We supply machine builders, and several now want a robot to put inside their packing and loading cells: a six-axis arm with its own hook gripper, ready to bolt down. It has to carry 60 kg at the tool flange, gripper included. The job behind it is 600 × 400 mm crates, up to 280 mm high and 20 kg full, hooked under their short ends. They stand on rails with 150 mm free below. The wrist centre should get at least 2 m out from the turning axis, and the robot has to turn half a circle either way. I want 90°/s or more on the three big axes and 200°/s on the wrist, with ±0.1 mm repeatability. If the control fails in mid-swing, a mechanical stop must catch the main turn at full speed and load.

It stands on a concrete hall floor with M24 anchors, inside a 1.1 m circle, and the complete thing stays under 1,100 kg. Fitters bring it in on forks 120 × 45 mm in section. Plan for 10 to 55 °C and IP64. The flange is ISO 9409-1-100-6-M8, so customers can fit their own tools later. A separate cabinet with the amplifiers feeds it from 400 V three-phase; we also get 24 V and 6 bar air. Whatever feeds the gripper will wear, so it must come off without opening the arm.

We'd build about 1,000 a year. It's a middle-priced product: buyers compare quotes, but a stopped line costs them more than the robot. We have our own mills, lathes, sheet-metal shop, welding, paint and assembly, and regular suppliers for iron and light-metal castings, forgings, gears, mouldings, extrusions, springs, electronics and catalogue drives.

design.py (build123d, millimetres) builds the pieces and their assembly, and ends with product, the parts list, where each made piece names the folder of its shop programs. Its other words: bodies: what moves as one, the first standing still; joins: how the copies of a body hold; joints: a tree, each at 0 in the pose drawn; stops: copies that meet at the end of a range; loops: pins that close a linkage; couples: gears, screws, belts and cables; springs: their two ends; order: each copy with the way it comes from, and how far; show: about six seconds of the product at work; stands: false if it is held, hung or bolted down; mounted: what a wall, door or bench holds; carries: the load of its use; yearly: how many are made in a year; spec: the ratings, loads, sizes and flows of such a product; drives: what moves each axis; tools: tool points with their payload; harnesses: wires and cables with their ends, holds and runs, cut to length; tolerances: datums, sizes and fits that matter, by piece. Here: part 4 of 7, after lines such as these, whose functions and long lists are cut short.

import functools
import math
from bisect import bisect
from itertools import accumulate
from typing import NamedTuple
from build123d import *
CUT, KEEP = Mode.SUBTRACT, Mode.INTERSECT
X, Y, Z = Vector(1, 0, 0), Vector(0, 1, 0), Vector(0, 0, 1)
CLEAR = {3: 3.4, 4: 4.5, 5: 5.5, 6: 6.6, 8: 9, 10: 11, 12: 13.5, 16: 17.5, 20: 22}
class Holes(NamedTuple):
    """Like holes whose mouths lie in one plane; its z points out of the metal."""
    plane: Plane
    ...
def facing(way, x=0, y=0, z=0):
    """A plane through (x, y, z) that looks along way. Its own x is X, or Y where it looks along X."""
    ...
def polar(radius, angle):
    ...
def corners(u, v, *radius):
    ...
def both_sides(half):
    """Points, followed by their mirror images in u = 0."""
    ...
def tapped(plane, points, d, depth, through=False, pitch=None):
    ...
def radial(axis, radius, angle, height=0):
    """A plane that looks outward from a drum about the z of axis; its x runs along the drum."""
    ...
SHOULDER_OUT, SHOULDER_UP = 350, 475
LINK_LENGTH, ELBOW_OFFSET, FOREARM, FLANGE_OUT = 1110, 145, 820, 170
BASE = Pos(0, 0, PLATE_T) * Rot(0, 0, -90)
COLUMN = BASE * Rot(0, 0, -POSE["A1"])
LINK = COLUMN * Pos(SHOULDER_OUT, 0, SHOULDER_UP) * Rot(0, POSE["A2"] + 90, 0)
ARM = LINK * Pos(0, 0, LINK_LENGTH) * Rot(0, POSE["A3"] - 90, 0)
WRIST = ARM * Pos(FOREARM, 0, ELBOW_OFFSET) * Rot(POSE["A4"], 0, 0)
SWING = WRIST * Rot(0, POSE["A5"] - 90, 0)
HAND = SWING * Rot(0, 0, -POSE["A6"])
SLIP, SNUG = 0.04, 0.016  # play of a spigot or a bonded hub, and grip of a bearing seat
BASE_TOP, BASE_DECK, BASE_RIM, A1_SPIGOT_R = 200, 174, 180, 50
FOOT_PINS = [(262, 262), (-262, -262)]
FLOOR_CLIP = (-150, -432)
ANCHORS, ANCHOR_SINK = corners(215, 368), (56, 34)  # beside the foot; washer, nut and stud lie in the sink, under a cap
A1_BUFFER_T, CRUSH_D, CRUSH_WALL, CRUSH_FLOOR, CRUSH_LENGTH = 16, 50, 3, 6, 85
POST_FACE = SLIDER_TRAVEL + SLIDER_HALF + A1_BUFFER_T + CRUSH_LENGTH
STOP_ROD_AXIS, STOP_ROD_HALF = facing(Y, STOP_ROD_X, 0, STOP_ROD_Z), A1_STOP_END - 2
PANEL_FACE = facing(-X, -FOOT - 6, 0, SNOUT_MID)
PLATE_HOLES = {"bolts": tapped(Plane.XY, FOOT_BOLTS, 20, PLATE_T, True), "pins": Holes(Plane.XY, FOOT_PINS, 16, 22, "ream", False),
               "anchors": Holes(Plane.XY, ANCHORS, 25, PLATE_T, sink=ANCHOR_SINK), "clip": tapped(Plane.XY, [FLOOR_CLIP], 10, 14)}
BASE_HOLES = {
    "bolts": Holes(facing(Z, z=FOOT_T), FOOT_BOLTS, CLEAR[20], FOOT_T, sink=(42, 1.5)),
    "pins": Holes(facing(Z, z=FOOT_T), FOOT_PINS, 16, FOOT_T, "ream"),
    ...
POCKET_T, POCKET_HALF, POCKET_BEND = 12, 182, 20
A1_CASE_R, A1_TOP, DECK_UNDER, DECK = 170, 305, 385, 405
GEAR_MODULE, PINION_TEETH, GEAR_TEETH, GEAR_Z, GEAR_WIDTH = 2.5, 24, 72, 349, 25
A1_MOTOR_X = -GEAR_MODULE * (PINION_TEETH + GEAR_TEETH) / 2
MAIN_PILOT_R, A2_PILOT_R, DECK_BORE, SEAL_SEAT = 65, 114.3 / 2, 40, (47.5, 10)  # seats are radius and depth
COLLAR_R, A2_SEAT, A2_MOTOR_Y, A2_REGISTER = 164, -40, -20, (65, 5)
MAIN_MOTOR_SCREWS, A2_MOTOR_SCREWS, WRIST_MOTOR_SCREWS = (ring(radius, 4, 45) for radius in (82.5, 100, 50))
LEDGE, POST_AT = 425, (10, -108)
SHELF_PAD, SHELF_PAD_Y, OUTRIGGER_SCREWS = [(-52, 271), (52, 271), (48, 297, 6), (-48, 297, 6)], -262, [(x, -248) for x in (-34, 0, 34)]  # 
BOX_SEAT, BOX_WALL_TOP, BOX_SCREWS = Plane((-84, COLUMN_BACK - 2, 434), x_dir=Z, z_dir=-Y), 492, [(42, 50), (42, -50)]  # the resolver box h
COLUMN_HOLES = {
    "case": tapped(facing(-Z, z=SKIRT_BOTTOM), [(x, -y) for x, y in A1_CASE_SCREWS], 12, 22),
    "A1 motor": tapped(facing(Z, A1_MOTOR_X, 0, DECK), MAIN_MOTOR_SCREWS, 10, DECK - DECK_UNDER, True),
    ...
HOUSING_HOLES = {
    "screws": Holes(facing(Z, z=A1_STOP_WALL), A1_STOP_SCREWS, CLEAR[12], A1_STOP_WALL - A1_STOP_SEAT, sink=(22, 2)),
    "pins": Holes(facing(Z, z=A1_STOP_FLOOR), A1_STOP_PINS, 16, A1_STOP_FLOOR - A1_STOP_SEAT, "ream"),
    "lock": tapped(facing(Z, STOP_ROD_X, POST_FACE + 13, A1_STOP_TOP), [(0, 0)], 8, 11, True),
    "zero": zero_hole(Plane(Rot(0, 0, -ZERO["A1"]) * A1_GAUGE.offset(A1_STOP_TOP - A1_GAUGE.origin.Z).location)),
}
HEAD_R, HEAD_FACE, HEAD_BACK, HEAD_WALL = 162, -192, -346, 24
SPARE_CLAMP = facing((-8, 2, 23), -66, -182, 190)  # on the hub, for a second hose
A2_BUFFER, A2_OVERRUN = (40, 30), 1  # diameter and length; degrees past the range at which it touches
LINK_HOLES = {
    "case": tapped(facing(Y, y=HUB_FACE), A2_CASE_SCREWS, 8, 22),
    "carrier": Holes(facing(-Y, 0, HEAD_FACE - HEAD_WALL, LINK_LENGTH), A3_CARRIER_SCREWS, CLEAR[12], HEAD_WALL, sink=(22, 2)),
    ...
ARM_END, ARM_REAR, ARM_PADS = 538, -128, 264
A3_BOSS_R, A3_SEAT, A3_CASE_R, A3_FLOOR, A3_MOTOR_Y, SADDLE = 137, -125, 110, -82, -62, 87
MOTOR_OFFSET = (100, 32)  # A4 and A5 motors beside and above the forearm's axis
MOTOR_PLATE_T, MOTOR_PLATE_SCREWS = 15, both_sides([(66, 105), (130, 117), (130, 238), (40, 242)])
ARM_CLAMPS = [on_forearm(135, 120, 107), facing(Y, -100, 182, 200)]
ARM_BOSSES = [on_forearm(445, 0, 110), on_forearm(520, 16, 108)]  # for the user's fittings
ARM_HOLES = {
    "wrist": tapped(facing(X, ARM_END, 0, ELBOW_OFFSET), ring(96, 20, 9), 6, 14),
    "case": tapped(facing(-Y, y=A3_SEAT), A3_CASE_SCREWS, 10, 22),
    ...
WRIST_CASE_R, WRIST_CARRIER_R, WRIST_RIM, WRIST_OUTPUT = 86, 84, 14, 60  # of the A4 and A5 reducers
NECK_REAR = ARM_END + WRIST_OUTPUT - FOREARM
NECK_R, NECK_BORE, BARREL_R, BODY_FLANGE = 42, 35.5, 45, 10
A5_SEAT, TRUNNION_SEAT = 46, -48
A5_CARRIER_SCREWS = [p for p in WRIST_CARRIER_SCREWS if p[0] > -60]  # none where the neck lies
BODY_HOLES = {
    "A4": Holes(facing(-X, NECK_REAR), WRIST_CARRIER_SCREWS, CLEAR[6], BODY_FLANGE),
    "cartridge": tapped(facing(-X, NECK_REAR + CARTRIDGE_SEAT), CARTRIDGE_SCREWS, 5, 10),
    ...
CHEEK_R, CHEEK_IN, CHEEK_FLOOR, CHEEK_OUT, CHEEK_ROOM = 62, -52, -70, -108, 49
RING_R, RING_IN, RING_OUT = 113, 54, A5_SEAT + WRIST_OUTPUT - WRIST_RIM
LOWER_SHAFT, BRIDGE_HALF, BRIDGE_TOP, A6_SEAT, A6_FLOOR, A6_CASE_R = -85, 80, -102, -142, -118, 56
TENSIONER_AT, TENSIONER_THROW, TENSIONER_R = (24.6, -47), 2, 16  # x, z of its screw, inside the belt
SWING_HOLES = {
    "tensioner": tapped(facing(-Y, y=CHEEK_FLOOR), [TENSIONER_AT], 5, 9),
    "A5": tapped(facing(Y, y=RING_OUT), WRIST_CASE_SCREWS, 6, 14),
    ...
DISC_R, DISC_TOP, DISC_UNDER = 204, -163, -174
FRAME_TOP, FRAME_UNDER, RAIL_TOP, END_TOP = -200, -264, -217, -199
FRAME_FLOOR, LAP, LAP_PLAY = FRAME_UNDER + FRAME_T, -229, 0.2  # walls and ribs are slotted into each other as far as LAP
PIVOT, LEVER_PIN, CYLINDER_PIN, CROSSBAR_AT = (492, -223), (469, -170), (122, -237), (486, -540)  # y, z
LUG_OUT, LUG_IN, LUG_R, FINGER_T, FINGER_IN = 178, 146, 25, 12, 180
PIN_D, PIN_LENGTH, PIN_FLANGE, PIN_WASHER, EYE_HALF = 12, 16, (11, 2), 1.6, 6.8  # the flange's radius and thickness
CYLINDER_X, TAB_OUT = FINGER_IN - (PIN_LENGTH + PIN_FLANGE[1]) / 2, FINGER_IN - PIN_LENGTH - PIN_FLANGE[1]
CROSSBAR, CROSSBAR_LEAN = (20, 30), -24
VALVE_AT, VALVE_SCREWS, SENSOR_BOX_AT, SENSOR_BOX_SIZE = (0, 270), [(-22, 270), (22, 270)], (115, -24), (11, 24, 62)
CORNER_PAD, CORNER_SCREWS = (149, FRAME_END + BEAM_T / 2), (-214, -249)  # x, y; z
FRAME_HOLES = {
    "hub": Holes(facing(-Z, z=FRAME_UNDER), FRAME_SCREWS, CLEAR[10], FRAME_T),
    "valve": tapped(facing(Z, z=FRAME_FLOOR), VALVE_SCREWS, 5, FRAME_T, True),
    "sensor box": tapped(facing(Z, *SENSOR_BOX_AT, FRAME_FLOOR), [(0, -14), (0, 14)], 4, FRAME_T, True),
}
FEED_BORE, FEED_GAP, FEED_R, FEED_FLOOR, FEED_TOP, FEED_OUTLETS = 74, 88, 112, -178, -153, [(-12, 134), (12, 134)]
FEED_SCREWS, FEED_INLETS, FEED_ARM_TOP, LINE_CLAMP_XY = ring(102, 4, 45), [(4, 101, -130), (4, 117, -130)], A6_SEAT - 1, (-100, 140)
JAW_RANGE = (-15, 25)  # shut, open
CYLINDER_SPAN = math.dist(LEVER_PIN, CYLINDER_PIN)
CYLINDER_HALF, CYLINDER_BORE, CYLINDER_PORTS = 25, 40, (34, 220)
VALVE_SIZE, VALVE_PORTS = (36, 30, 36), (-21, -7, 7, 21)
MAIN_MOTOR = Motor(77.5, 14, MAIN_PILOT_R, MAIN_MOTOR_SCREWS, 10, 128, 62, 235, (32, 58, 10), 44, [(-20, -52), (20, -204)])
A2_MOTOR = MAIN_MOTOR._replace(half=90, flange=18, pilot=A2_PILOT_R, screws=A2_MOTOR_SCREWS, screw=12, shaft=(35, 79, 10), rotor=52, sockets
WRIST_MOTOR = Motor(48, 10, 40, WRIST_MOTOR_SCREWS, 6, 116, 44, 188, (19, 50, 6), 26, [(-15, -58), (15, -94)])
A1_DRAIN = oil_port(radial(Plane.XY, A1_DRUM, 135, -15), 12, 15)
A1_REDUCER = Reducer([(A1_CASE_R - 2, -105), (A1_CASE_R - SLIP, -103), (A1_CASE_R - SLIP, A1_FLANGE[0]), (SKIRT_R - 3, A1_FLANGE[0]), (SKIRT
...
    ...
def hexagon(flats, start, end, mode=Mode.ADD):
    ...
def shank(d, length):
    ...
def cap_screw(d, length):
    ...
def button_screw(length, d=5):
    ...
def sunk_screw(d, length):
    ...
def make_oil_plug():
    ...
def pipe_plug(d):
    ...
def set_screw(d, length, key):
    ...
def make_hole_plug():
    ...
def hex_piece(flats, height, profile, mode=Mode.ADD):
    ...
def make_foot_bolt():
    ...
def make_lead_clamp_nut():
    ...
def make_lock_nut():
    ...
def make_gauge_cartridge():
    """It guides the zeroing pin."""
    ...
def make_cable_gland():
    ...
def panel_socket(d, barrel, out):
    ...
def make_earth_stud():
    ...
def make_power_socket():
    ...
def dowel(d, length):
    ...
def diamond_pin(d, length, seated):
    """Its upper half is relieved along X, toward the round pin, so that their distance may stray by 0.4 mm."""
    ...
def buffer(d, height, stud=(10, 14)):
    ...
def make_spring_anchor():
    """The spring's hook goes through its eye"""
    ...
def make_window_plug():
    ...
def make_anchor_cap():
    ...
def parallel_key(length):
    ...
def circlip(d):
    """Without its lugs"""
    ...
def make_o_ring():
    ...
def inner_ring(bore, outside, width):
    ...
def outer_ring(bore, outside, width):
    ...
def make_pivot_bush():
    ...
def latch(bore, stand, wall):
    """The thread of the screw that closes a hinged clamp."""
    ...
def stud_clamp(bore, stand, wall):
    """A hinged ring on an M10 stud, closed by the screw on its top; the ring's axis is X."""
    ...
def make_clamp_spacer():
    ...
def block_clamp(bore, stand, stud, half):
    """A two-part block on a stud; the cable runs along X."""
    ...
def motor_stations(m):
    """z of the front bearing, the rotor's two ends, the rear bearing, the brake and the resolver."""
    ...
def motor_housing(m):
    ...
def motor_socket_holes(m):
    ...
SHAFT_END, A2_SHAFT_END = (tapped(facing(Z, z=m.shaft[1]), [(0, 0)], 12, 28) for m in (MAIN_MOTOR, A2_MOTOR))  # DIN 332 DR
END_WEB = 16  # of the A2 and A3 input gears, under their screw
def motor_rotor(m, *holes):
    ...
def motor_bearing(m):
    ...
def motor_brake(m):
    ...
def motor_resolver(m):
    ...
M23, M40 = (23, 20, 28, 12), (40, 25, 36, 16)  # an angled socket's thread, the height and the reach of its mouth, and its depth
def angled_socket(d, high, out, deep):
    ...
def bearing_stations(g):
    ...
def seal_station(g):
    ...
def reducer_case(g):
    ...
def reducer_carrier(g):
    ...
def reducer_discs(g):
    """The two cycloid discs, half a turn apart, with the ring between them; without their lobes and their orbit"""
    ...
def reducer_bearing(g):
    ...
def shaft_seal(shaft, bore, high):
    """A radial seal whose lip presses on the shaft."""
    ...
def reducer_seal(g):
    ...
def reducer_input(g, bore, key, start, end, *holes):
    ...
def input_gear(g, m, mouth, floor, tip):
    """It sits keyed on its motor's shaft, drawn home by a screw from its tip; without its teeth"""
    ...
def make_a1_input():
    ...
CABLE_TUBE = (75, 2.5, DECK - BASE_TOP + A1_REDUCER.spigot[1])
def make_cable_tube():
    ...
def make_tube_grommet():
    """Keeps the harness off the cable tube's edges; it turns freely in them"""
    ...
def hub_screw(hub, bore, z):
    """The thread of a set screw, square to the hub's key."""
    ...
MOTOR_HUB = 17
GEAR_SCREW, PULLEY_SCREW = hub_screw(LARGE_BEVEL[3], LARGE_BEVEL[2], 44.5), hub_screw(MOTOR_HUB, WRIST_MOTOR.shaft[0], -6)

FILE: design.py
def mitre_gear(teeth, face, bore, hub, back, *holes):
    """A catalogue mitre gear: the point of its cone at the origin, its hub along +z."""
    cone = BEVEL_MODULE * teeth / math.sqrt(2)
    toe = 1 - face / cone
    heel = lambda rise, scale=1: ((cone + rise) * scale / math.sqrt(2), (cone - rise) * scale / math.sqrt(2))
    with BuildPart() as gear:
        front, rear = heel(-3.3, toe), heel(-5)
        turned([(0, front[1]), front, heel(BEVEL_MODULE, toe), heel(BEVEL_MODULE), rear, (hub, rear[1]), (hub, back), (0, back)])
        side = [polar(r, a) for r, a in flank(BEVEL_MODULE, teeth * math.sqrt(2), BACKLASH)]
        gap = loft([tooth_gap([Vector(heel(u - cone)[0], v, heel(u - cone)[1]) * scale for u, v in side]) for scale in (toe - 0.03, 1.03)], ruled=True, mode=Mode.PRIVATE)
        add([gap.rotate(Axis.Z, 360 * k / teeth) for k in range(teeth)], mode=CUT)
        keyed_bore(bore + SLIP, KEY, 0, back)
        drill(*holes)
    return gear.part


def pulley(bore, key, hub=None, *holes, teeth=REAR_TEETH):
    """An AT5 pulley with its flange on z = 0; hub is its radius, from and to."""
    with BuildPart() as wheel:
        step, tip = 360 / teeth, PULLEY_R[teeth]
        prism([polar(r, step * (k + f)) for k in range(teeth) for r, f in ((tip, -0.15), (tip, 0.15), (tip - 1.2, 0.25), (tip - 1.2, 0.75))], 1.5, PULLEY_WIDTH)
        disc(tip + 2.5, 0, 1.5)
        if hub:
            disc(*hub)
        keyed_bore(bore + SLIP, key, -2 * PULLEY_WIDTH, 2 * PULLEY_WIDTH)
        drill(*holes)
    return wheel.part


def wrapped(wheels, grow=0):
    """The face inside a belt; wheels lists (x, y, radius) anticlockwise."""
    rims = [(Vector(x, y), r + grow) for x, y, r in wheels]
    spans = list(zip(rims, rims[1:] + rims[:1]))
    outs = [math.degrees(math.atan2((b - a).Y, (b - a).X) - math.acos((r - s) / (b - a).length)) for (a, r), (b, s) in spans]
    edges = []
    for k, ((a, r), (b, s)) in enumerate(spans):
        arc = [a + polar(r, outs[k - 1] + (outs[k] - outs[k - 1]) % 360 * share) for share in (0, 0.5, 1)]
        edges += [Edge.make_three_point_arc(*arc), Edge.make_line(arc[2], b + polar(s, outs[k]))]
    return Face(Wire(edges))


def belt(span, teeth=REAR_TEETH, *idlers):
    """The back of a toothed belt over two like pulleys, at the origin and at x = span; without its teeth"""
    wheels = [(0, 0, PULLEY_R[teeth]), (span, 0, PULLEY_R[teeth]), *idlers]
    with BuildPart() as loop:
        with BuildSketch(Plane.XY.offset((PULLEY_WIDTH - BELT_WIDTH) / 2)):
            add(wrapped(wheels, 1.5))
            add(wrapped(wheels), mode=CUT)
        extrude(amount=BELT_WIDTH)
    return loop.part


def make_tensioner_hub():
    """The belt is 5 mm longer than the way round its pulleys. Turned by its hexagon, the hub moves the roller 2 mm either way from there; the screw then clamps it."""
    with BuildPart() as hub:
        turned([(0, 0), (8, 0), (8, 13.8), (6, 13.8), (6, 30.2), (0, 30.2)])
        hexagon(14, 30.2, 33)
        disc(2.6, 0, 33, facing(Z, -TENSIONER_THROW), CUT)
    return hub.part


COUPLING_HOLES = [hub_screw(17, d, z) for z, d in ((-10, 12), (21, WRIST_MOTOR.shaft[0]))]

def make_coupling():
    """Its bellows takes up the arm's growth, so that the motor doesn't push the shaft."""
    front, start, end, rear = -19, -1, 13, 29
    folds = [(17 if k % 2 else 14.5, start + (end - start) * k / 8) for k in range(9)]
    with BuildPart() as coupling:
        turned([(0, front), (17, front), (17, start), *folds, (17, end), (17, rear), (0, rear)])
        disc(13.5, start, end, mode=CUT)
        keyed_bore(12 + SLIP / 2, KEY, front, start)
        keyed_bore(WRIST_MOTOR.shaft[0] + SLIP / 2, WRIST_MOTOR.shaft[2], end, rear)
        drill(*COUPLING_HOLES)
    return coupling.part


def rod_travel(angle):
    """How far a cylinder's rod runs out when its jaw opens by this angle."""
    pin = Vector(*PIVOT) + (Vector(*LEVER_PIN) - Vector(*PIVOT)).rotate(Axis.Z, angle)
    return (pin - Vector(*CYLINDER_PIN)).length - CYLINDER_SPAN


PISTON = (130, 150)
PORT_HOLES = tapped(facing(Y, y=CYLINDER_HALF), [(0, -z) for z in CYLINDER_PORTS], 5, 5)
SWITCH_SLOT, SWITCH_STATIONS = (9, 2.5, 3), [sum(PISTON) / 2 + rod_travel(a) for a in JAW_RANGE]  # offset, half width, depth; over the piston's magnet, shut and open


def make_cylinder_barrel():
    """Rear eye at the origin, rod along +z; stroke sleeves inside set the jaw's two ends, and a sprung bolt locks it shut until air opens it."""
    with BuildPart() as barrel:
        prism(corners(CYLINDER_HALF, CYLINDER_HALF, 5), 24, 232)
        groove = prism([(CYLINDER_HALF + u, v) for u, v in corners(SWITCH_SLOT[2], SWITCH_SLOT[1])], 46, 208, mode=Mode.PRIVATE)
        add([groove.moved(Pos(0, v)).rotate(Axis.Z, 90 * k) for k in range(4) for v in (-SWITCH_SLOT[0], SWITCH_SLOT[0])], mode=CUT)
        seam = prism([(CYLINDER_HALF + u, v) for u, v in corners(1.6, CYLINDER_HALF)], 0, 1, mode=Mode.PRIVATE)  # of the end caps
        add([seam.moved(up(z)).rotate(Axis.Z, 90 * k) for k in range(4) for z in (45, 208)], mode=CUT)
        disc(13, 232, 241)
        prism([(-12, 24), (-12, -12, 12), (12, -12, 12), (12, 24)], -EYE_HALF, EYE_HALF, Plane.YZ)
        disc(PIN_D / 2, -EYE_HALF, EYE_HALF, facing(X), CUT)
        disc(CYLINDER_BORE / 2, PISTON[0] + rod_travel(JAW_RANGE[1]), PISTON[1] + rod_travel(JAW_RANGE[0]), mode=CUT)
        disc(6.03, PISTON[0], 241, mode=CUT)
        drill(PORT_HOLES)
    return barrel.part


def make_cylinder_rod():
    end, piston = CYLINDER_SPAN, CYLINDER_BORE / 2 - 0.03
    with BuildPart() as rod:
        turned([(0, PISTON[0]), (piston, PISTON[0]), (piston, PISTON[1]), (6, PISTON[1]), (6, end - 52), (8.5, end - 50), (8.5, end - 26), (6, end - 20), (6, end - 8), (0, end - 8)])
        disc(12, -EYE_HALF, EYE_HALF, facing(X, z=end))
        disc(PIN_D / 2, -EYE_HALF, EYE_HALF, facing(X, z=end), CUT)
    return rod.part


ELBOW_HIGH, ELBOW_OUT = 12, 16


def make_air_elbow():
    with BuildPart() as elbow:
        turned([*shank(5, 4), (2.5, 0), (6, 0), (6, 19), (3, 19), (3, 25), (0, 25)])
        disc(4.5, 0, ELBOW_OUT, facing(X, z=ELBOW_HIGH))
    return elbow.part


SILENCER_PORT = tapped(radial(Plane.XY, 9, -112, 42), [(0, 0)], 10, 7, pitch=1)


def make_exhaust_valve():
    """It stands on a cylinder's rear port, and lets the air out there when the jaw opens."""
    with BuildPart() as valve:
        turned([*shank(5, 4), (2.5, 0), (7, 0), (7, 32), (0, 32)])
        prism(corners(10, 9, 3), -18, 0, SILENCER_PORT.plane)
        disc(4.5, 0, ELBOW_OUT, facing(X, z=ELBOW_HIGH))
        drill(SILENCER_PORT)
    return valve.part


def make_silencer():
    return hex_piece(15, 6, [*shank(10, 6), (5, 6), (8, 6), (8, 24, 2), (3, 24), (3, 30), (0, 30)])


ROTOR_HOLES = Holes(facing(Z, z=FEED_TOP), FEED_SCREWS, CLEAR[4], FEED_TOP - FEED_FLOOR, sink=(8, 6))
STATOR_HOLES = {"screw": Holes(SWING_HOLES["boss"].plane.offset(31), [(0, 0)], CLEAR[10], 31), "clamp": tapped(facing(Z, z=FEED_ARM_TOP), [LINE_CLAMP_XY], 6, FEED_ARM_TOP - FEED_TOP - 1, True)}


def make_feed_rotor():
    with BuildPart() as rotor:
        disc(FEED_R, FEED_FLOOR, FEED_TOP, bore=FEED_GAP + 0.05)
        prism(both_sides([(22, 100), (22, 144, 8)]), DISC_TOP + 0.5, FEED_TOP)
        for x, y in FEED_OUTLETS:
            disc(5.5, DISC_UNDER - 2, FEED_TOP, facing(Z, x, y))
        drill(ROTOR_HOLES)
    return rotor.part


def make_feed_stator():
    """A ring, the block with its two inlets, and an arm for the line's clamp."""
    with BuildPart() as stator:
        disc(FEED_GAP, FEED_FLOOR + 1, FEED_ARM_TOP, bore=FEED_BORE)
        prism([(46, 70), (46, RING_OUT + 31, 4), (-40, RING_OUT + 31, 20), (-104, 158, 8), (-118, 132, 8), (-30, 76)], FEED_TOP + 1, FEED_ARM_TOP)
        prism([(12, RING_OUT), (46, RING_OUT), (46, RING_OUT + 31, 4), (12, RING_OUT + 31)], FEED_ARM_TOP, -116)
        for x, y, z in FEED_INLETS:
            disc(5.5, 0, 9, facing(X, x, y, z))
        drill(*STATOR_HOLES.values())
    return stator.part


def make_reed_switch():
    """It slides in a slot of the barrel, where its own screw wedges it."""
    _, half, deep = SWITCH_SLOT
    with BuildPart() as switch:
        prism(corners(4, 12, 1), 0, 6)
        prism(corners(half + 0.01, 12), -deep, 0)
    return switch.part


def make_valve():
    half_x, half_y, high = VALVE_SIZE
    with BuildPart() as valve:
        prism(corners(half_x, half_y, 3), 0, high)
        for y in VALVE_PORTS:
            disc(4.5, -half_x - 6, half_x + 6, facing(X, 0, y, 24))
        for x in (-12, 12):
            disc(6, 0, half_y + 8, facing(-Y, x, 0, 26))
        drill(Holes(facing(Z, z=high), [(x - VALVE_AT[0], y - VALVE_AT[1]) for x, y in VALVE_SCREWS], CLEAR[5], high, sink=(10, 6)))
    return valve.part


def make_sensor_box():
    with BuildPart() as box:
        half_x, half_y, high = SENSOR_BOX_SIZE
        prism(corners(half_x, half_y, 3), 0, high)
        drill(Holes(facing(Z, z=high), FRAME_HOLES["sensor box"].points, CLEAR[4], high, sink=(8, high - 21.5)))
    return box.part


# ---------------------------------------------------------------- places


def on(frame, way, x=0, y=0, z=0, key=None):
    """A place in a link's frame, its z along way and its x along key."""
    return frame * (Plane((x, y, z), x_dir=key, z_dir=way) if key is not None else facing(way, x, y, z)).location


def at(frame, holes, lift=0):
    """The places of the screws in these holes, their heads lifted by what they clamp."""
    return [frame * holes.plane.location * Pos(u, v, lift - (holes.sink[1] if holes.sink else 0)) for u, v in holes.points]


def up(z):
    return Pos(0, 0, z)


def spin(angle):
    return Rot(0, 0, angle)


def aimed(frame, plane, way):
    """A clamp on that face, turned so that the hose runs along way."""
    way = Vector(way)
    return on(frame, plane.z_dir, *plane.origin, key=way - plane.z_dir * way.dot(plane.z_dir))


FLIP = Rot(180, 0, 0)
A1_MOTOR_AT, A2_MOTOR_AT, A3_MOTOR_AT = on(COLUMN, -Z, A1_MOTOR_X, 0, DECK, -X), on(COLUMN, -Y, SHOULDER_OUT, A2_MOTOR_Y, SHOULDER_UP, Z), on(ARM, -Y, 0, A3_MOTOR_Y, 0, -Z)
MAIN_MOTORS = [A1_MOTOR_AT, A3_MOTOR_AT]
WRIST_MOTORS = [on(ARM, X, MOTOR_FACE - back, y, z, side) for (y, z), back, side in zip(WRIST_MOTORS_AT, (0, 0, SPACER), (Y, -Y, -Z))]
SPACER_AT = on(ARM, -X, MOTOR_FACE, 0, ELBOW_OFFSET)
WRIST_ROTORS = [*WRIST_MOTORS[:2], WRIST_MOTORS[2] * spin(-90)]
SOCKET_SEATS = [place for motor, kind in zip([A1_MOTOR_AT, A2_MOTOR_AT, A3_MOTOR_AT, *WRIST_MOTORS], [MAIN_MOTOR, A2_MOTOR, MAIN_MOTOR] + [WRIST_MOTOR] * 3) for place in at(motor, motor_socket_holes(kind))]
SOCKETS = [place * spin(turn) for place, turn in zip(SOCKET_SEATS, (-110, 180, 0, 0, 180, 125, 180, 180, 0, 0, 0, 0))]
A1_CASE, A1_CARRIER = (on(frame, -Z, z=BASE_TOP) for frame in (COLUMN, BASE))
A2_CASE, A2_CARRIER = on(LINK, Y, y=A2_SEAT), on(COLUMN, Y, SHOULDER_OUT, A2_SEAT, SHOULDER_UP)
A3_CASE, A3_CARRIER = on(ARM, -Y, y=HEAD_FACE), on(LINK, -Y, 0, HEAD_FACE, LINK_LENGTH)
WRIST_CASES = [on(ARM, X, ARM_END + WRIST_OUTPUT, 0, ELBOW_OFFSET, Z), on(SWING, -Y, y=A5_SEAT)]
WRIST_CARRIERS = [on(WRIST, X, NECK_REAR), on(WRIST, -Y, y=A5_SEAT)]
A5_SCREWS_AT = [WRIST_CARRIERS[1] * Pos(u, -v, BODY_FLANGE) for u, v in A5_CARRIER_SCREWS]
A6_CASE, A6_CARRIER = (on(frame, -Z, z=FLANGE_T - FLANGE_OUT) for frame in (SWING, HAND))
GEAR_AT = COLUMN * up(GEAR_Z) * spin(180 / GEAR_TEETH)
TUBES, ROD = on(WRIST, -X, key=Y), on(WRIST, -X, key=-Y)
STUB = on(WRIST, Y, key=-X) * spin(180 / LARGE_BEVEL[0])
UPPER, LOWER = on(WRIST, -Y, key=-X) * spin(180 / SMALL_BEVEL[0]), on(SWING, -Y, z=LOWER_SHAFT, key=-Z)
A6_INPUT = on(SWING, -Z, z=LOWER_SHAFT, key=-Y) * spin(180 / SMALL_BEVEL[0])
KEY_SEATS = [(frame * Pos(d / 2, 0, z), length) for frame, d, stations in [(TUBES, 35, A4_KEYS), (TUBES, 25, A5_KEYS), (ROD, 12, A6_KEYS), (STUB, 25, STUB_KEYS[:1]), (STUB, 35, STUB_KEYS[1:]),
                                                                           (UPPER, 12, CROSS_KEYS), (LOWER, 12, CROSS_KEYS), (A6_INPUT, 12, [GEAR_KEY])] for z, length in stations]
SMALL_GEARS = [ROD, UPPER, LOWER, A6_INPUT]
SNAP_RINGS = [*(p * up(SMALL_TOE) * FLIP for p in SMALL_GEARS), ROD * up(A6_CLIP), UPPER * up(CHEEK_CLIP), LOWER * up(CHEEK_CLIP)]
MOTOR_PULLEYS = [motor * up(FOREARM - z - PULLEY_WIDTH - MOTOR_FACE) for motor, z in zip(WRIST_MOTORS, (A4_PULLEY, A5_PULLEY))]
HUB_SCREWS = [at(hub, hole, 6 - hole.depth)[0] for hub, hole in zip([TUBES, STUB, *MOTOR_PULLEYS], [GEAR_SCREW] * 2 + [PULLEY_SCREW] * 2)]
BELT_MOTOR_SCREWS = [p * Pos(u, v, -WRIST_MOTOR.flange) * FLIP for p in WRIST_MOTORS[:2] for u, v in WRIST_MOTOR_SCREWS]
# Each gear room has two plugs or more. The axis is turned until one is lowest to drain it, or at half height to set the level of its oil (ISO VG 150).
MAIN_PLUGS, WRIST_PLUGS = ([p for frame, port in ports for p in at(frame, port, -0.5)] for ports in (
    [(A1_CASE, A1_DRAIN), (LINK, LINK_HOLES["filler"]), (ARM, ARM_HOLES["oil 1"]), (ARM, ARM_HOLES["oil 2"])],
    [*((WRIST_CASES[0], port) for port in WRIST_PORTS), (WRIST, BODY_HOLES["drain"]), (WRIST, BODY_HOLES["filler"]), *((WRIST_CASES[1], port) for port in WRIST_PORTS), (SWING, SWING_HOLES["A6 oil"])]))
BELTS = [on(ARM, X, FOREARM - z - PULLEY_WIDTH, 0, ELBOW_OFFSET, (0, side * MOTOR_OFFSET[0], MOTOR_OFFSET[1])) for z, side in ((A4_PULLEY, 1), (A5_PULLEY, -1))]
PANEL = BASE * PANEL_FACE.location * up(GASKET_GAP)
PORTS = {name: PANEL * Pos(u, v, PANEL_T) for name, (u, v) in PANEL_PORTS.items()}
FLOOR_CLIP_AT = BASE * Pos(*FLOOR_CLIP) * spin(-65)
EARTH_STUDS = [at(BASE, BASE_HOLES["earth"])[0], at(BASE, BASE_HOLES["bond"], -BASE_HOLES["bond"].depth)[0] * FLIP]
STOP_ROD_AT = BASE * STOP_ROD_AXIS.location
CRUSH_SLEEVES = [p * up(POST_FACE - CRUSH_LENGTH) for p in (STOP_ROD_AT, STOP_ROD_AT * FLIP)]
A5_BUFFERS = [WRIST * BODY_HOLES[f"buffer {k}"].plane.location for k in (1, 2)]
SHELF, BOX, POST_FOOT = COLUMN * up(SHELF_PAD[0][1] - OUTRIGGER_T), COLUMN * BOX_SEAT.location, COLUMN * Pos(*POST_AT, LEDGE)
A3_STOP_AT = A3_CASE * up(A3_REDUCER.case[4][1])
CHEEK_FACE, COVER_AT = on(SWING, -Y, y=CHEEK_OUT), on(SWING, Y, y=RING_OUT)
TENSIONER = at(SWING, SWING_HOLES["tensioner"])[0] * spin(90) * Pos(TENSIONER_THROW, 0)
GUIDE = on(ARM, X, 0, GUIDE_Y, GUIDE_Z)
GUIDE_CLAMPS_AT = [GUIDE * up(x - GUIDE_CLAMP_WIDTH / 2) for x in GUIDE_CLAMPS]
COLLAR_AT, CAP_AT, TRUMPET_AT = GUIDE * up(COLLAR_REST), GUIDE * up(GUIDE_TUBE[1]) * FLIP, GUIDE * up(NOSE_TUBE[2])
LINE_SOCKET, LINE_UNION = at(CAP_AT, CAP_PORTS)
SPRING_ANCHORS = at(COLLAR_AT, COLLAR_ANCHOR) + at(CAP_AT, CAP_ANCHOR)
SPIRAL_CLAMP_AT, LINE_GLAND_AT = at(CAP_AT, CAP_POST) + at(COLLAR_AT, COLLAR_THREAD)
TRUMPET_SCREWS_AT = [at(TRUMPET_AT, hole, 25 + NOSE_TUBE[0] / 2 - TRUMPET[2][0])[0] for hole in TRUMPET_SCREWS]
CLAMP_SPACERS = [ARM * plane.location for plane in ARM_CLAMPS]
HOSE_CLAMPS = [aimed(LINK, SPARE_CLAMP, -X), aimed(SHELF, facing(Z, *LOOP_CLAMP_AT, OUTRIGGER_T), (1, -4, 0)),
               *(aimed(LINK, LINK_HOLES[f"clamp {k}"].plane, Z) for k in (2, 3)), aimed(ARM, ARM_CLAMPS[0].offset(SPACER_LENGTH), (-3, 3.6, 2))]
OUTLET_AT, LEAD_CLAMP = aimed(ARM, ARM_CLAMPS[1].offset(SPACER_LENGTH), (-5, 0, 3)), on(ARM, -X, MOTOR_FACE - SHEET, *LEAD_CLAMP_AT)
HOSE_GUIDE_AT = aimed(LINK, LINK_HOLES["clamp 1"].plane, Z)
BUNDLE_CLAMP_AT = aimed(POST_FOOT, facing(Z, z=POST_LENGTH), -Y)
DEFLECTOR_AT, GUARD_AT = on(ARM, X, SIDE_BRACKET_X + SHEET), on(ARM, -Y, y=CABLE_BRACKET_Y + SHEET)
GUARD_BOLTS = [*(DEFLECTOR_AT * Pos(*p, SHEET) for p in DEFLECTOR_SCREWS), *(GUARD_AT * Pos(*p) * FLIP for p in GUARD_SCREWS)]
CABLE_CLAMPS = [aimed(BASE, BASE_HOLES["clamp"].plane, (4, -3, 0)), aimed(COLUMN, COLUMN_HOLES["clamp"].plane, Z)]
LATCHES = [at(place, latch(*kind))[0] for places, kind in ((CABLE_CLAMPS, CABLE_CLAMP), ([*HOSE_CLAMPS, OUTLET_AT], HOSE_CLAMP), ([HOSE_GUIDE_AT], HOSE_GUIDE), ([BUNDLE_CLAMP_AT], BUNDLE_CLAMP)) for place in places]
GAUGES = at(COLUMN, COLUMN_HOLES["gauge"]) + at(COLUMN, COLUMN_HOLES["A2 gauge"]) + at(LINK, LINK_HOLES["gauge"])
HOLE_PLUGS = [*(ARM * plane.location for plane in ARM_BOSSES), *at(HAND, ADAPTER_HOLES["eyes"])]
SIDES = [HAND, HAND * spin(180)]  # the left and the right jaw
FINGERS = [on(side, X, x) for side in SIDES for x in (FINGER_IN, -FINGER_IN - FINGER_T)]
PIVOTS = [on(side, way, 0, *PIVOT) for side in SIDES for way in (X, -X)]
CROSSBARS = [on(side, X, 0, *CROSSBAR_AT) * spin(CROSSBAR_LEAN) for side in SIDES]
CYLINDERS = [on(side, (0, LEVER_PIN[0] - CYLINDER_PIN[0], LEVER_PIN[1] - CYLINDER_PIN[1]), x, *CYLINDER_PIN, -X) for side in SIDES for x in (CYLINDER_X, -CYLINDER_X)]
CYLINDER_PINS, LEVER_PINS = ([on(side, way, 0, *pin) for side in SIDES for way in (X, -X)] for pin in (CYLINDER_PIN, LEVER_PIN))
PIN_SEATS = [*(p * up(TAB_OUT) for p in CYLINDER_PINS), *(p * up(FINGER_IN) * FLIP for p in LEVER_PINS)]
ELBOWS = [place * spin(180 * (k % 2)) for k, cylinder in enumerate(CYLINDERS) for place in at(cylinder, PORT_HOLES)]
SWITCHES = [on(CYLINDERS[k], Y, side * SWITCH_SLOT[0] * (-1) ** k, CYLINDER_HALF, z) for k in (1, 2) for side, z in zip((1, -1), SWITCH_STATIONS)]
LINE_CLAMP_AT = at(SWING, STATOR_HOLES["clamp"])[0] * spin(125)
VALVE, SENSOR_BOX = HAND * Pos(*VALVE_AT, FRAME_FLOOR), HAND * Pos(*SENSOR_BOX_AT, FRAME_FLOOR)
END_BEAMS = [on(side, X, 0, CORNER_PAD[1], (END_TOP + FRAME_UNDER) / 2) for side in SIDES]
CORNER_SCREWS_AT = [p for beam in END_BEAMS for holes in BEAM_HOLES for p in at(beam, holes, BRACKET_HOLES.depth - BRACKET_HOLES.sink[1])]
SILENCERS = [at(place, SILENCER_PORT)[0] for place in ELBOWS[::2]]

if __name__ == "__main__":
    anchor_cap = make_anchor_cap()
    foot_washer = tube(37, 8, 3)
    foot_bolt = make_foot_bolt()
    fork_pocket = make_fork_pocket()
    a1_main_bearing = reducer_bearing(A1_REDUCER)
    earth_stud = make_earth_stud()
    contact_washer = tube(18, 4.9, 1.4)
    valve_socket = panel_socket(16, 12, 16)
    air_inlet = panel_socket(16, 14, 18)
    a1_buffer = tube(CRUSH_D, 8.75, A1_BUFFER_T)
    crush_sleeve = make_crush_sleeve()
    stop_pin = dowel(16, 32)
    tube_grommet = make_tube_grommet()
    main_plug = pipe_plug(12)
    wrist_plug = pipe_plug(10)
    hole_plug = make_hole_plug()
    window_plug = make_window_plug()
    oil_plug = make_oil_plug()
    main_motor_stator = motor_housing(MAIN_MOTOR)
    main_motor_rotor = motor_rotor(MAIN_MOTOR, SHAFT_END)
    main_motor_bearing = motor_bearing(MAIN_MOTOR)
    main_motor_brake = motor_brake(MAIN_MOTOR)
    main_motor_resolver = motor_resolver(MAIN_MOTOR)
    a2_main_bearing = reducer_bearing(A2_REDUCER)
    a2_motor_bearing = motor_bearing(A2_MOTOR)
    a2_buffer = buffer(*A2_BUFFER)
    a3_main_bearing = reducer_bearing(A3_REDUCER)
    a3_buffer = buffer(36, 30)
    a5_buffer = buffer(20, 5, (5, 6))
    gauge_cartridge = make_gauge_cartridge()
    wrist_motor_stator = motor_housing(WRIST_MOTOR)
    wrist_motor_rotor = motor_rotor(WRIST_MOTOR)
    wrist_motor_bearing = motor_bearing(WRIST_MOTOR)
    wrist_motor_brake = motor_brake(WRIST_MOTOR)
    wrist_motor_resolver = motor_resolver(WRIST_MOTOR)
    motor_socket = angled_socket(*M23)
    key = parallel_key(SHORT_KEY)
    long_key = parallel_key(LONG_KEY)
    snap_ring = circlip(12)
    large_shim = tube(32, 3.45, SHIM)
    small_shim = tube(14, 0.95, SHIM)
    pulley_spacer = tube(16, 1.95, CHEEK_PULLEY - SLEEVE_END)
    nut_plate = make_nut_plate()
    motor_washer = tube(12, 2.8, 1.6)
    rear_belt = belt(math.hypot(*MOTOR_OFFSET))
    hub_set_screw = set_screw(5, 6, 2.5)
    input_seal = shaft_seal(WRIST_REDUCER.input[0], INPUT_SEAL[0] + SEAL_GRIP, INPUT_SEAL[1])
    cross_seal = shaft_seal(7.5, 12 + SEAL_GRIP, 7)
    o_ring = make_o_ring()
    wrist_reducer_case = reducer_case(WRIST_REDUCER)
    wrist_reducer_carrier = reducer_carrier(WRIST_REDUCER)
    wrist_main_bearing = reducer_bearing(WRIST_REDUCER)
    wrist_cycloid_discs = reducer_discs(WRIST_REDUCER)
    wrist_output_seal = reducer_seal(WRIST_REDUCER)
    wrist_reducer_input = reducer_input(WRIST_REDUCER, 35 + SLIP, KEY, *WRIST_REDUCER.input[1:])
    cartridge_bearing_inner_ring = inner_ring(25, 47, 12)
    cartridge_bearing_outer_ring = outer_ring(25, 47, 12)
    large_bevel_gear = mitre_gear(*LARGE_BEVEL, GEAR_SCREW)
    small_bevel_gear = mitre_gear(*SMALL_BEVEL)
    cross_shaft = make_cross_shaft()
    cross_bearing_inner_ring = inner_ring(12, 28, 8)
    cross_bearing_outer_ring = outer_ring(12, 28, 8)
    cheek_pulley = pulley(12, KEY, teeth=CHEEK_TEETH)
    a6_main_bearing = reducer_bearing(A6_REDUCER)
    sealing_washer = tube(10, 2.15, 1)
    cable_gland = make_cable_gland()
    cable_clamp = stud_clamp(*CABLE_CLAMP)
    hose_clamp = stud_clamp(*HOSE_CLAMP)
    hose_guide = stud_clamp(*HOSE_GUIDE)
    guard_nut = make_lead_clamp_nut()

    clamp_spacer = make_clamp_spacer()
    guide_clamp = make_guide_clamp()
    spring_anchor = make_spring_anchor()
    pivot_bush = make_pivot_bush()
    pivot_shaft = make_pivot_shaft()
    finger = make_finger()
    pivot_cap = make_pivot_cap()
    pivot_screw = sunk_screw(8, 20)
    crossbar = make_crossbar()
    cylinder_barrel = make_cylinder_barrel()
    cylinder_rod = make_cylinder_rod()
    cylinder_pin = make_cylinder_pin()
    pin_washer = tube(16, 3.8, PIN_WASHER)
    lever_nut = make_lock_nut()
    air_elbow = make_air_elbow()
    exhaust_valve = make_exhaust_valve()
    silencer = make_silencer()
    frame_wall = make_frame_wall()
    frame_rib = make_frame_rib()
    end_beam = make_end_beam()
    cylinder_lug = make_cylinder_lug()
    wall_stiffener = make_wall_stiffener()
    pivot_bracket = make_pivot_bracket()
    mirrored_pivot_bracket = make_mirrored_pivot_bracket()
    reed_switch = make_reed_switch()
    assembly = Compound(children=[
        # ---- base
        BASE * make_floor_plate(),  # Floor plate-1
        *[BASE * Pos(*p) * anchor_cap for p in ANCHORS],  # Anchor cap
        BASE * make_base(),  # Base-1
        *[p * dowel(16, 45) for p in at(BASE, PLATE_HOLES["pins"], -21)[:1]],  # Foot pin
        BASE * Pos(*FOOT_PINS[1], -21) * spin(45) * diamond_pin(16, 45, 21),  # Diamond pin-1
        *[p * foot_washer for p in at(BASE, BASE_HOLES["bolts"])],  # Foot washer
        *[p * foot_bolt for p in at(BASE, BASE_HOLES["bolts"], 3)],  # Foot bolt
        *[p * fork_pocket for p in [BASE, BASE * spin(180)]],  # Fork pocket
        *[p * cap_screw(16, 35) for p in at(BASE, BASE_HOLES["pockets"], POCKET_T)],  # Pocket screw
        PANEL * up(-GASKET_GAP - 0.1) * make_panel_gasket(),  # Panel gasket-1
        PANEL * make_connector_panel(),  # Connector panel-1
        *[p * cap_screw(5, 16) for p in at(BASE, BASE_HOLES["panel"], GASKET_GAP + PANEL_T)],  # Panel screw
        PORTS["power"] * make_power_socket(),  # Power socket-1
        *[p * cap_screw(4, 10) for p in at(PANEL, PANEL_HOLES["power"], 4)],  # Socket screw
        PORTS["data"] * panel_socket(20, 23, 22),  # Data socket-1
        *[p * valve_socket for p in [PORTS["valve"], LINE_SOCKET]],  # Valve socket
        *[p * air_inlet for p in [PORTS["air"], LINE_UNION]],  # Air inlet
        *[p * contact_washer for p in EARTH_STUDS],  # Contact washer
        *[p * up(2.4) * earth_stud for p in EARTH_STUDS],  # Earth stud
        FLOOR_CLIP_AT * block_clamp(7, 14, 10, (18, 14)),  # Floor clip-1
        BASE * make_stop_housing(),  # Stop housing-1
        *[p * stop_pin for p in at(BASE, HOUSING_HOLES["pins"], -32.5)],  # Stop housing pin
        *[p * cap_screw(12, 50) for p in at(BASE, HOUSING_HOLES["screws"])],  # Stop housing screw
        STOP_ROD_AT * make_stop_rod(),  # Stop rod-1
        *[p * set_screw(8, 10, 4) for p in at(BASE, HOUSING_HOLES["lock"])],  # Stop rod screw
        BASE * Pos(STOP_ROD_AXIS.origin) * make_stop_slider(),  # Stop slider-1
        *[p * up(-A1_BUFFER_T) * a1_buffer for p in CRUSH_SLEEVES],  # A1 buffer
        *[p * crush_sleeve for p in CRUSH_SLEEVES],  # Crush sleeve
        # ---- A1 and the column
        A1_CASE * reducer_case(A1_REDUCER),  # A1 reducer case-1
        A1_CARRIER * reducer_carrier(A1_REDUCER),  # A1 reducer carrier-1
        *[A1_CASE * up(z) * a1_main_bearing for z in bearing_stations(A1_REDUCER)],  # A1 main bearing
        A1_CARRIER * reducer_discs(A1_REDUCER),  # A1 cycloid discs-1
        A1_CASE * up(seal_station(A1_REDUCER)) * reducer_seal(A1_REDUCER),  # A1 output seal-1
        A1_CASE * spin(-180 / GEAR_TEETH) * make_a1_input(),  # A1 reducer input-1
        *[p * cap_screw(12, 40) for p in at(BASE, BASE_HOLES["carrier"])],  # A1 carrier screw
        BASE * up(DECK - CABLE_TUBE[2]) * make_cable_tube(),  # Cable tube-1
        *[BASE * p * tube_grommet for p in [up(DECK - CABLE_TUBE[2]) * FLIP, up(DECK)]],  # Tube grommet
        GEAR_AT * make_centre_gear(),  # Centre gear-1
        *[p * cap_screw(6, 35) for p in at(GEAR_AT, GEAR_HOLES)],  # Gear screw
        COLUMN * make_column(),  # Column-1
        *[p * cap_screw(12, 30) for p in at(A1_CASE, A1_REDUCER.case_holes[0])],  # A1 case screw
        COLUMN * up(DECK - SEAL_SEAT[1]) * shaft_seal(CABLE_TUBE[0] / 2, SEAL_SEAT[0] + SEAL_GRIP, SEAL_SEAT[1]),  # Tube seal-1
        *[p * oil_plug for p in at(COLUMN, COLUMN_HOLES["oil"]) + at(COVER_AT, COVER_HOLES["plug"]) + at(LINK, LINK_HOLES["oil"])],  # Oil plug
        *[p * main_plug for p in MAIN_PLUGS],  # Pipe plug
        A1_MOTOR_AT * up(MAIN_MOTOR.shaft[1] - PINION_WIDTH) * make_pinion(),  # Pinion-1
        *[p * main_motor_stator for p in MAIN_MOTORS],  # Main motor stator
        *[p * main_motor_rotor for p in MAIN_MOTORS],  # Main motor rotor
        *[p * up(motor_stations(MAIN_MOTOR)[k]) * main_motor_bearing for p in MAIN_MOTORS for k in (0, 3)],  # Main motor bearing
        *[p * up(motor_stations(MAIN_MOTOR)[4]) * main_motor_brake for p in MAIN_MOTORS],  # Main motor brake
        *[p * up(motor_stations(MAIN_MOTOR)[5]) * main_motor_resolver for p in MAIN_MOTORS],  # Main motor resolver
        *[p * Pos(u, v, -MAIN_MOTOR.flange) * FLIP * cap_screw(10, 30) for p in MAIN_MOTORS for u, v in MAIN_MOTOR_SCREWS],  # Main motor screw
        *[p * tube(37, 12, 3) for p in at(A1_MOTOR_AT, SHAFT_END)],  # Pinion washer
        *[p * cap_screw(12, 25) for p in at(A1_MOTOR_AT, SHAFT_END, 3)],  # Pinion screw
        *[p * cap_screw(12, 40) for p in at(A2_MOTOR_AT, A2_SHAFT_END, END_WEB) + at(A3_MOTOR_AT, SHAFT_END, END_WEB)],  # Input gear screw
        # ---- A2 and the link arm
        A2_CASE * reducer_case(A2_REDUCER),  # A2 reducer case-1
        A2_CARRIER * reducer_carrier(A2_REDUCER),  # A2 reducer carrier-1
        *[A2_CASE * up(z) * a2_main_bearing for z in bearing_stations(A2_REDUCER)],  # A2 main bearing
        A2_CARRIER * reducer_discs(A2_REDUCER),  # A2 cycloid discs-1
        A2_CASE * up(seal_station(A2_REDUCER)) * reducer_seal(A2_REDUCER),  # A2 output seal-1
        A2_CARRIER * spin(-90) * input_gear(A2_REDUCER, A2_MOTOR, 8, -59, -134),  # A2 reducer input-1
        A2_MOTOR_AT * motor_housing(A2_MOTOR),  # A2 motor stator-1
        A2_MOTOR_AT * motor_rotor(A2_MOTOR, A2_SHAFT_END),  # A2 motor rotor-1
        *[A2_MOTOR_AT * up(motor_stations(A2_MOTOR)[k]) * a2_motor_bearing for k in (0, 3)],  # A2 motor bearing
        A2_MOTOR_AT * up(motor_stations(A2_MOTOR)[4]) * motor_brake(A2_MOTOR),  # A2 motor brake-1
        A2_MOTOR_AT * up(motor_stations(A2_MOTOR)[5]) * motor_resolver(A2_MOTOR),  # A2 motor resolver-1
        *[p * cap_screw(12, 35) for p in at(COLUMN, COLUMN_HOLES["A2 motor"], A2_MOTOR.flange)],  # A2 motor screw
        *[p * cap_screw(12, 40) for p in at(COLUMN, COLUMN_HOLES["carrier"])],  # A2 carrier screw
        LINK * make_stop_ring(),  # Stop ring-1
        *[LINK * stop_end(k).location * a2_buffer for k in (0, 1)],  # A2 buffer
        LINK * make_link_arm(),  # Link arm-1
        *[p * cap_screw(8, 90) for p in at(LINK, STOP_HOLES["case"])],  # A2 case screw
        LINK * LINK_HOLES["cover"].plane.location * make_head_cover(),  # Head cover-1
        *[p * button_screw(10) for p in at(LINK, LINK_HOLES["cover"], SHEET)],  # Head cover screw
        # ---- A3 and the arm
        A3_CASE * reducer_case(A3_REDUCER),  # A3 reducer case-1
        A3_CARRIER * reducer_carrier(A3_REDUCER),  # A3 reducer carrier-1
        *[A3_CASE * up(z) * a3_main_bearing for z in bearing_stations(A3_REDUCER)],  # A3 main bearing
        A3_CARRIER * reducer_discs(A3_REDUCER),  # A3 cycloid discs-1
        A3_CASE * up(seal_station(A3_REDUCER)) * reducer_seal(A3_REDUCER),  # A3 output seal-1
        A3_CASE * spin(-90) * input_gear(A3_REDUCER, MAIN_MOTOR, -118, -72, -29),  # A3 reducer input-1
        *[p * cap_screw(12, 40) for p in at(LINK, LINK_HOLES["carrier"])],  # A3 carrier screw
        ARM * make_arm(),  # Arm-1
        A3_STOP_AT * make_a3_stop_block(),  # A3 stop block-1
        *[p * cap_screw(10, 55) for p in at(A3_STOP_AT, A3_STOP_HOLES["screws"])],  # A3 case screw
        *[A3_STOP_AT * a3_stop_end(k).location * a3_buffer for k in (0, 1)],  # A3 buffer
        *[p * gauge_cartridge for p in GAUGES],  # Gauge cartridge
        *[p * hole_plug for p in HOLE_PLUGS],  # Hole plug
        *[p * window_plug for p in at(ARM, ARM_HOLES["windows"])],  # Window plug
        ARM * make_motor_plate(),  # Motor plate-1
        *[p * up(MOTOR_PLATE_T - NUT_POCKET) * nut_plate for p in WRIST_MOTORS[:2]],  # Nut plate
        at(ARM, ARM_HOLES["pins"], -9)[0] * dowel(6, 20),  # Motor plate pin-1
        at(ARM, ARM_HOLES["pins"], -9)[1] * diamond_pin(6, 20, 9),  # Small diamond pin-1
        *[p * cap_screw(6, 25) for p in at(ARM, ARM_HOLES["plate"], MOTOR_PLATE_T)],  # Motor plate screw
        SPACER_AT * make_motor_spacer(),  # Motor spacer-1
        *[p * wrist_motor_stator for p in WRIST_MOTORS],  # Wrist motor stator
        *[p * wrist_motor_rotor for p in WRIST_ROTORS],  # Wrist motor rotor
        *[p * up(motor_stations(WRIST_MOTOR)[k]) * wrist_motor_bearing for p in WRIST_MOTORS for k in (0, 3)],  # Wrist motor bearing
        *[p * up(motor_stations(WRIST_MOTOR)[4]) * wrist_motor_brake for p in WRIST_MOTORS],  # Wrist motor brake
        *[p * up(motor_stations(WRIST_MOTOR)[5]) * wrist_motor_resolver for p in WRIST_MOTORS],  # Wrist motor resolver
        *[p * motor_washer for p in BELT_MOTOR_SCREWS],  # Wrist motor washer
        *[p * up(1.6) * cap_screw(6, 25) for p in BELT_MOTOR_SCREWS],  # Wrist motor screw
        *[WRIST_MOTORS[2] * Pos(u, v, -WRIST_MOTOR.flange) * FLIP * cap_screw(6, 90) for u, v in WRIST_MOTOR_SCREWS],  # A6 motor screw
        *[p * motor_socket for p in SOCKETS[:2] + SOCKETS[3:]],  # Motor socket
        SOCKETS[2] * angled_socket(*M40),  # A2 power socket-1
        # ---- the three drives through the arm
        TUBES * make_a4_drive_tube(),  # A4 drive tube-1
        TUBES * make_a5_drive_tube(),  # A5 drive tube-1
        ROD * make_a6_drive_shaft(),  # A6 drive shaft-1
        *[p * key for p, length in KEY_SEATS if length == SHORT_KEY],  # Key
        *[p * long_key for p, length in KEY_SEATS if length == LONG_KEY],  # Long key
        *[p * snap_ring for p in SNAP_RINGS],  # Snap ring
        TUBES * up(A4_CLIP) * circlip(35),  # A4 circlip-1
        TUBES * up(A5_CLIP) * circlip(25),  # A5 circlip-1
        *[p * hub_set_screw for p in HUB_SCREWS],  # Hub screw
        TUBES * up(A4_SEATS[1]) * inner_ring(35, 55, 10),  # A4 tube bearing inner ring-1
        TUBES * up(A4_SEATS[1]) * outer_ring(35, 55, 10),  # A4 tube bearing outer ring-1
        TUBES * up(A5_BEARING) * inner_ring(25, 37, 7),  # A5 tube bearing inner ring-1
        TUBES * up(A5_BEARING) * outer_ring(25, 37, 7),  # A5 tube bearing outer ring-1
        ROD * up(SMALL_SEAT) * inner_ring(12, 21, 5),  # A6 shaft bearing inner ring-1
        ROD * up(SMALL_SEAT) * outer_ring(12, 21, 5),  # A6 shaft bearing outer ring-1
        TUBES * up(A6_SEAL) * shaft_seal(6, 9 + SEAL_GRIP, 3),  # A6 shaft seal-1
        TUBES * up(A5_TUBE[1] - 12) * tube(18.02, 2.99, 12),  # Needle bearing-1
        TUBES * up(sum(A5_TUBE) / 2) * tube(15.7, 1.8, 15),  # Steady bush-1
        TUBES * up(A4_PULLEY) * pulley(35, KEY, (20.6, A4_SEATS[1] + 10 - A4_PULLEY, 0)),  # A4 shaft pulley-1
        TUBES * up(A5_PULLEY) * pulley(25, KEY, (14.2, PULLEY_WIDTH, A5_BEARING - A5_PULLEY)),  # A5 shaft pulley-1
        MOTOR_PULLEYS[0] * pulley(19, 6, (MOTOR_HUB, -30, 0), PULLEY_SCREW),  # A4 motor pulley-1
        MOTOR_PULLEYS[1] * pulley(19, 6, (MOTOR_HUB, -12, 0), PULLEY_SCREW),  # A5 motor pulley-1
        *[p * rear_belt for p in BELTS],  # Rear belt
        ROD * up(A6_ROD[1]) * make_coupling(),  # Coupling-1
        *[p * hub_set_screw for hole in COUPLING_HOLES for p in at(ROD * up(A6_ROD[1]), hole, 6 - hole.depth)],  # Coupling screw
        *[p * cap_screw(8, 12) for p in at(SPACER_AT, SPACER_PORT)],  # Spacer plug
        # ---- wrist
        *[p * wrist_reducer_case for p in WRIST_CASES],  # Wrist reducer case
        *[p * wrist_reducer_carrier for p in WRIST_CARRIERS],  # Wrist reducer carrier
        *[p * up(z) * wrist_main_bearing for p in WRIST_CASES for z in bearing_stations(WRIST_REDUCER)],  # Wrist main bearing
        *[p * wrist_cycloid_discs for p in WRIST_CARRIERS],  # Wrist cycloid discs
        *[p * up(seal_station(WRIST_REDUCER)) * wrist_output_seal for p in WRIST_CASES],  # Wrist output seal
        *[p * wrist_reducer_input for p in [WRIST_CARRIERS[0], STUB * up(A5_SEAT) * FLIP]],  # Wrist reducer input
        *[WRIST_CASES[0] * up(z) * input_seal for z in (WRIST_REDUCER.input[1], WRIST_REDUCER.input[2] - INPUT_SEAL[1])],  # A4 input seal
        *[p * wrist_plug for p in WRIST_PLUGS],  # Wrist oil plug
        *[p * cap_screw(6, 25) for p in at(WRIST_CASES[0], WRIST_REDUCER.case_holes[0]) + at(SWING, SWING_HOLES["A5"], WRIST_RIM)],  # Wrist case screw
        WRIST * make_wrist_body(),  # Wrist body-1
        *[p * a5_buffer for p in A5_BUFFERS],  # A5 buffer
        *[p * cap_screw(6, 20) for p in at(WRIST_CARRIERS[0], WRIST_REDUCER.carrier_holes, BODY_FLANGE)],  # A4 carrier screw
        *[p * cap_screw(6, 20) for p in A5_SCREWS_AT],  # A5 carrier screw
        TUBES * make_bevel_cartridge(),  # Bevel cartridge-1
        TUBES * up(A5_SEAL) * shaft_seal(12.5, 21 + SEAL_GRIP, 7),  # A5 tube seal-1
        *[p * cap_screw(5, 12) for p in at(TUBES, CARTRIDGE_HOLES)],  # Cartridge screw
        *[TUBES * up(z) * cartridge_bearing_inner_ring for z in CARTRIDGE_BEARINGS],  # Cartridge bearing inner ring
        *[TUBES * up(z) * cartridge_bearing_outer_ring for z in CARTRIDGE_BEARINGS],  # Cartridge bearing outer ring
        *[p * large_bevel_gear for p in [TUBES, STUB]],  # Large bevel gear
        *[p * small_bevel_gear for p in SMALL_GEARS],  # Small bevel gear
        *[p * up(LARGE_SEAT - SHIM) * large_shim for p in [TUBES, STUB]],  # Large shim
        *[p * up(SMALL_SEAT - SHIM) * small_shim for p in SMALL_GEARS],  # Small shim
        STUB * make_a5_stub_shaft(),  # A5 stub shaft-1
        STUB * up(STUB_CLIP) * circlip(35),  # Stub circlip-1
        SWING * make_swing_housing(),  # Swing housing-1
        on(WRIST, -Y) * make_trunnion(),  # Trunnion-1
        *[p * cap_screw(5, 35) for p in at(on(WRIST, -Y), TRUNNION_HOLES)],  # Trunnion screw
        on(SWING, Y, y=CHEEK_FLOOR) * inner_ring(70, 90, 10),  # Support bearing inner ring-1
        on(SWING, Y, y=CHEEK_FLOOR) * outer_ring(70, 90, 10),  # Support bearing outer ring-1
        LOWER * make_lower_sleeve(),  # Lower sleeve-1
        *[p * cap_screw(5, 12) for p in at(LOWER, SLEEVE_HOLES)],  # Sleeve screw
        *[p * cross_shaft for p in [UPPER, LOWER]],  # Cross shaft
        *[p * up(CROSS_SEAL) * cross_seal for p in [UPPER, LOWER]],  # Cross shaft seal
        *[p * up(sum(O_RING_GROOVE[1:]) / 2) * o_ring for p in [UPPER, LOWER]],  # Sleeve O-ring
        *[p * up(SLEEVE_END) * pulley_spacer for p in [UPPER, LOWER]],  # Pulley spacer
        *[p * up(z) * cross_bearing_inner_ring for p in (UPPER, LOWER) for z in CROSS_BEARINGS],  # Cross bearing inner ring
        *[p * up(z) * cross_bearing_outer_ring for p in (UPPER, LOWER) for z in CROSS_BEARINGS],  # Cross bearing outer ring
        *[p * cheek_pulley for p in [UPPER * up(CHEEK_PULLEY), LOWER * up(CHEEK_PULLEY + PULLEY_WIDTH) * FLIP]],  # Cheek pulley
        on(SWING, -Y, y=-CHEEK_PULLEY, key=-Z) * belt(-LOWER_SHAFT, CHEEK_TEETH, (-TENSIONER_AT[1] - TENSIONER_THROW, TENSIONER_AT[0], TENSIONER_R)),  # Cheek belt-1

        TENSIONER * make_tensioner_hub(),  # Tensioner hub-1
        TENSIONER * up(14) * tube(2 * TENSIONER_R, TENSIONER_R - 6.02, BELT_WIDTH),  # Tensioner roller-1
        *[p * button_screw(40) for p in at(SWING, SWING_HOLES["tensioner"], 33)],  # Tensioner screw
        CHEEK_FACE * up(-0.1) * make_cheek_gasket(),  # Cheek gasket-1
        CHEEK_FACE * up(GASKET_GAP) * make_cheek_cover(),  # Cheek cover-1
        *[p * button_screw(12) for p in at(SWING, SWING_HOLES["cover"], GASKET_GAP + SHEET)],  # Cheek screw
        COVER_AT * up(-0.1) * make_cover_gasket(),  # Cover gasket-1
        COVER_AT * make_wrist_cover(),  # Wrist cover-1
        *[p * cap_screw(5, 40) for p in at(COVER_AT, COVER_HOLES["screws"], 1)],  # Wrist cover screw
        A6_CASE * reducer_case(A6_REDUCER),  # A6 reducer case-1
        A6_CARRIER * reducer_carrier(A6_REDUCER),  # A6 reducer carrier-1
        *[A6_CASE * up(z) * a6_main_bearing for z in bearing_stations(A6_REDUCER)],  # A6 main bearing
        A6_CARRIER * reducer_discs(A6_REDUCER),  # A6 cycloid discs-1
        A6_CASE * up(seal_station(A6_REDUCER)) * reducer_seal(A6_REDUCER),  # A6 output seal-1
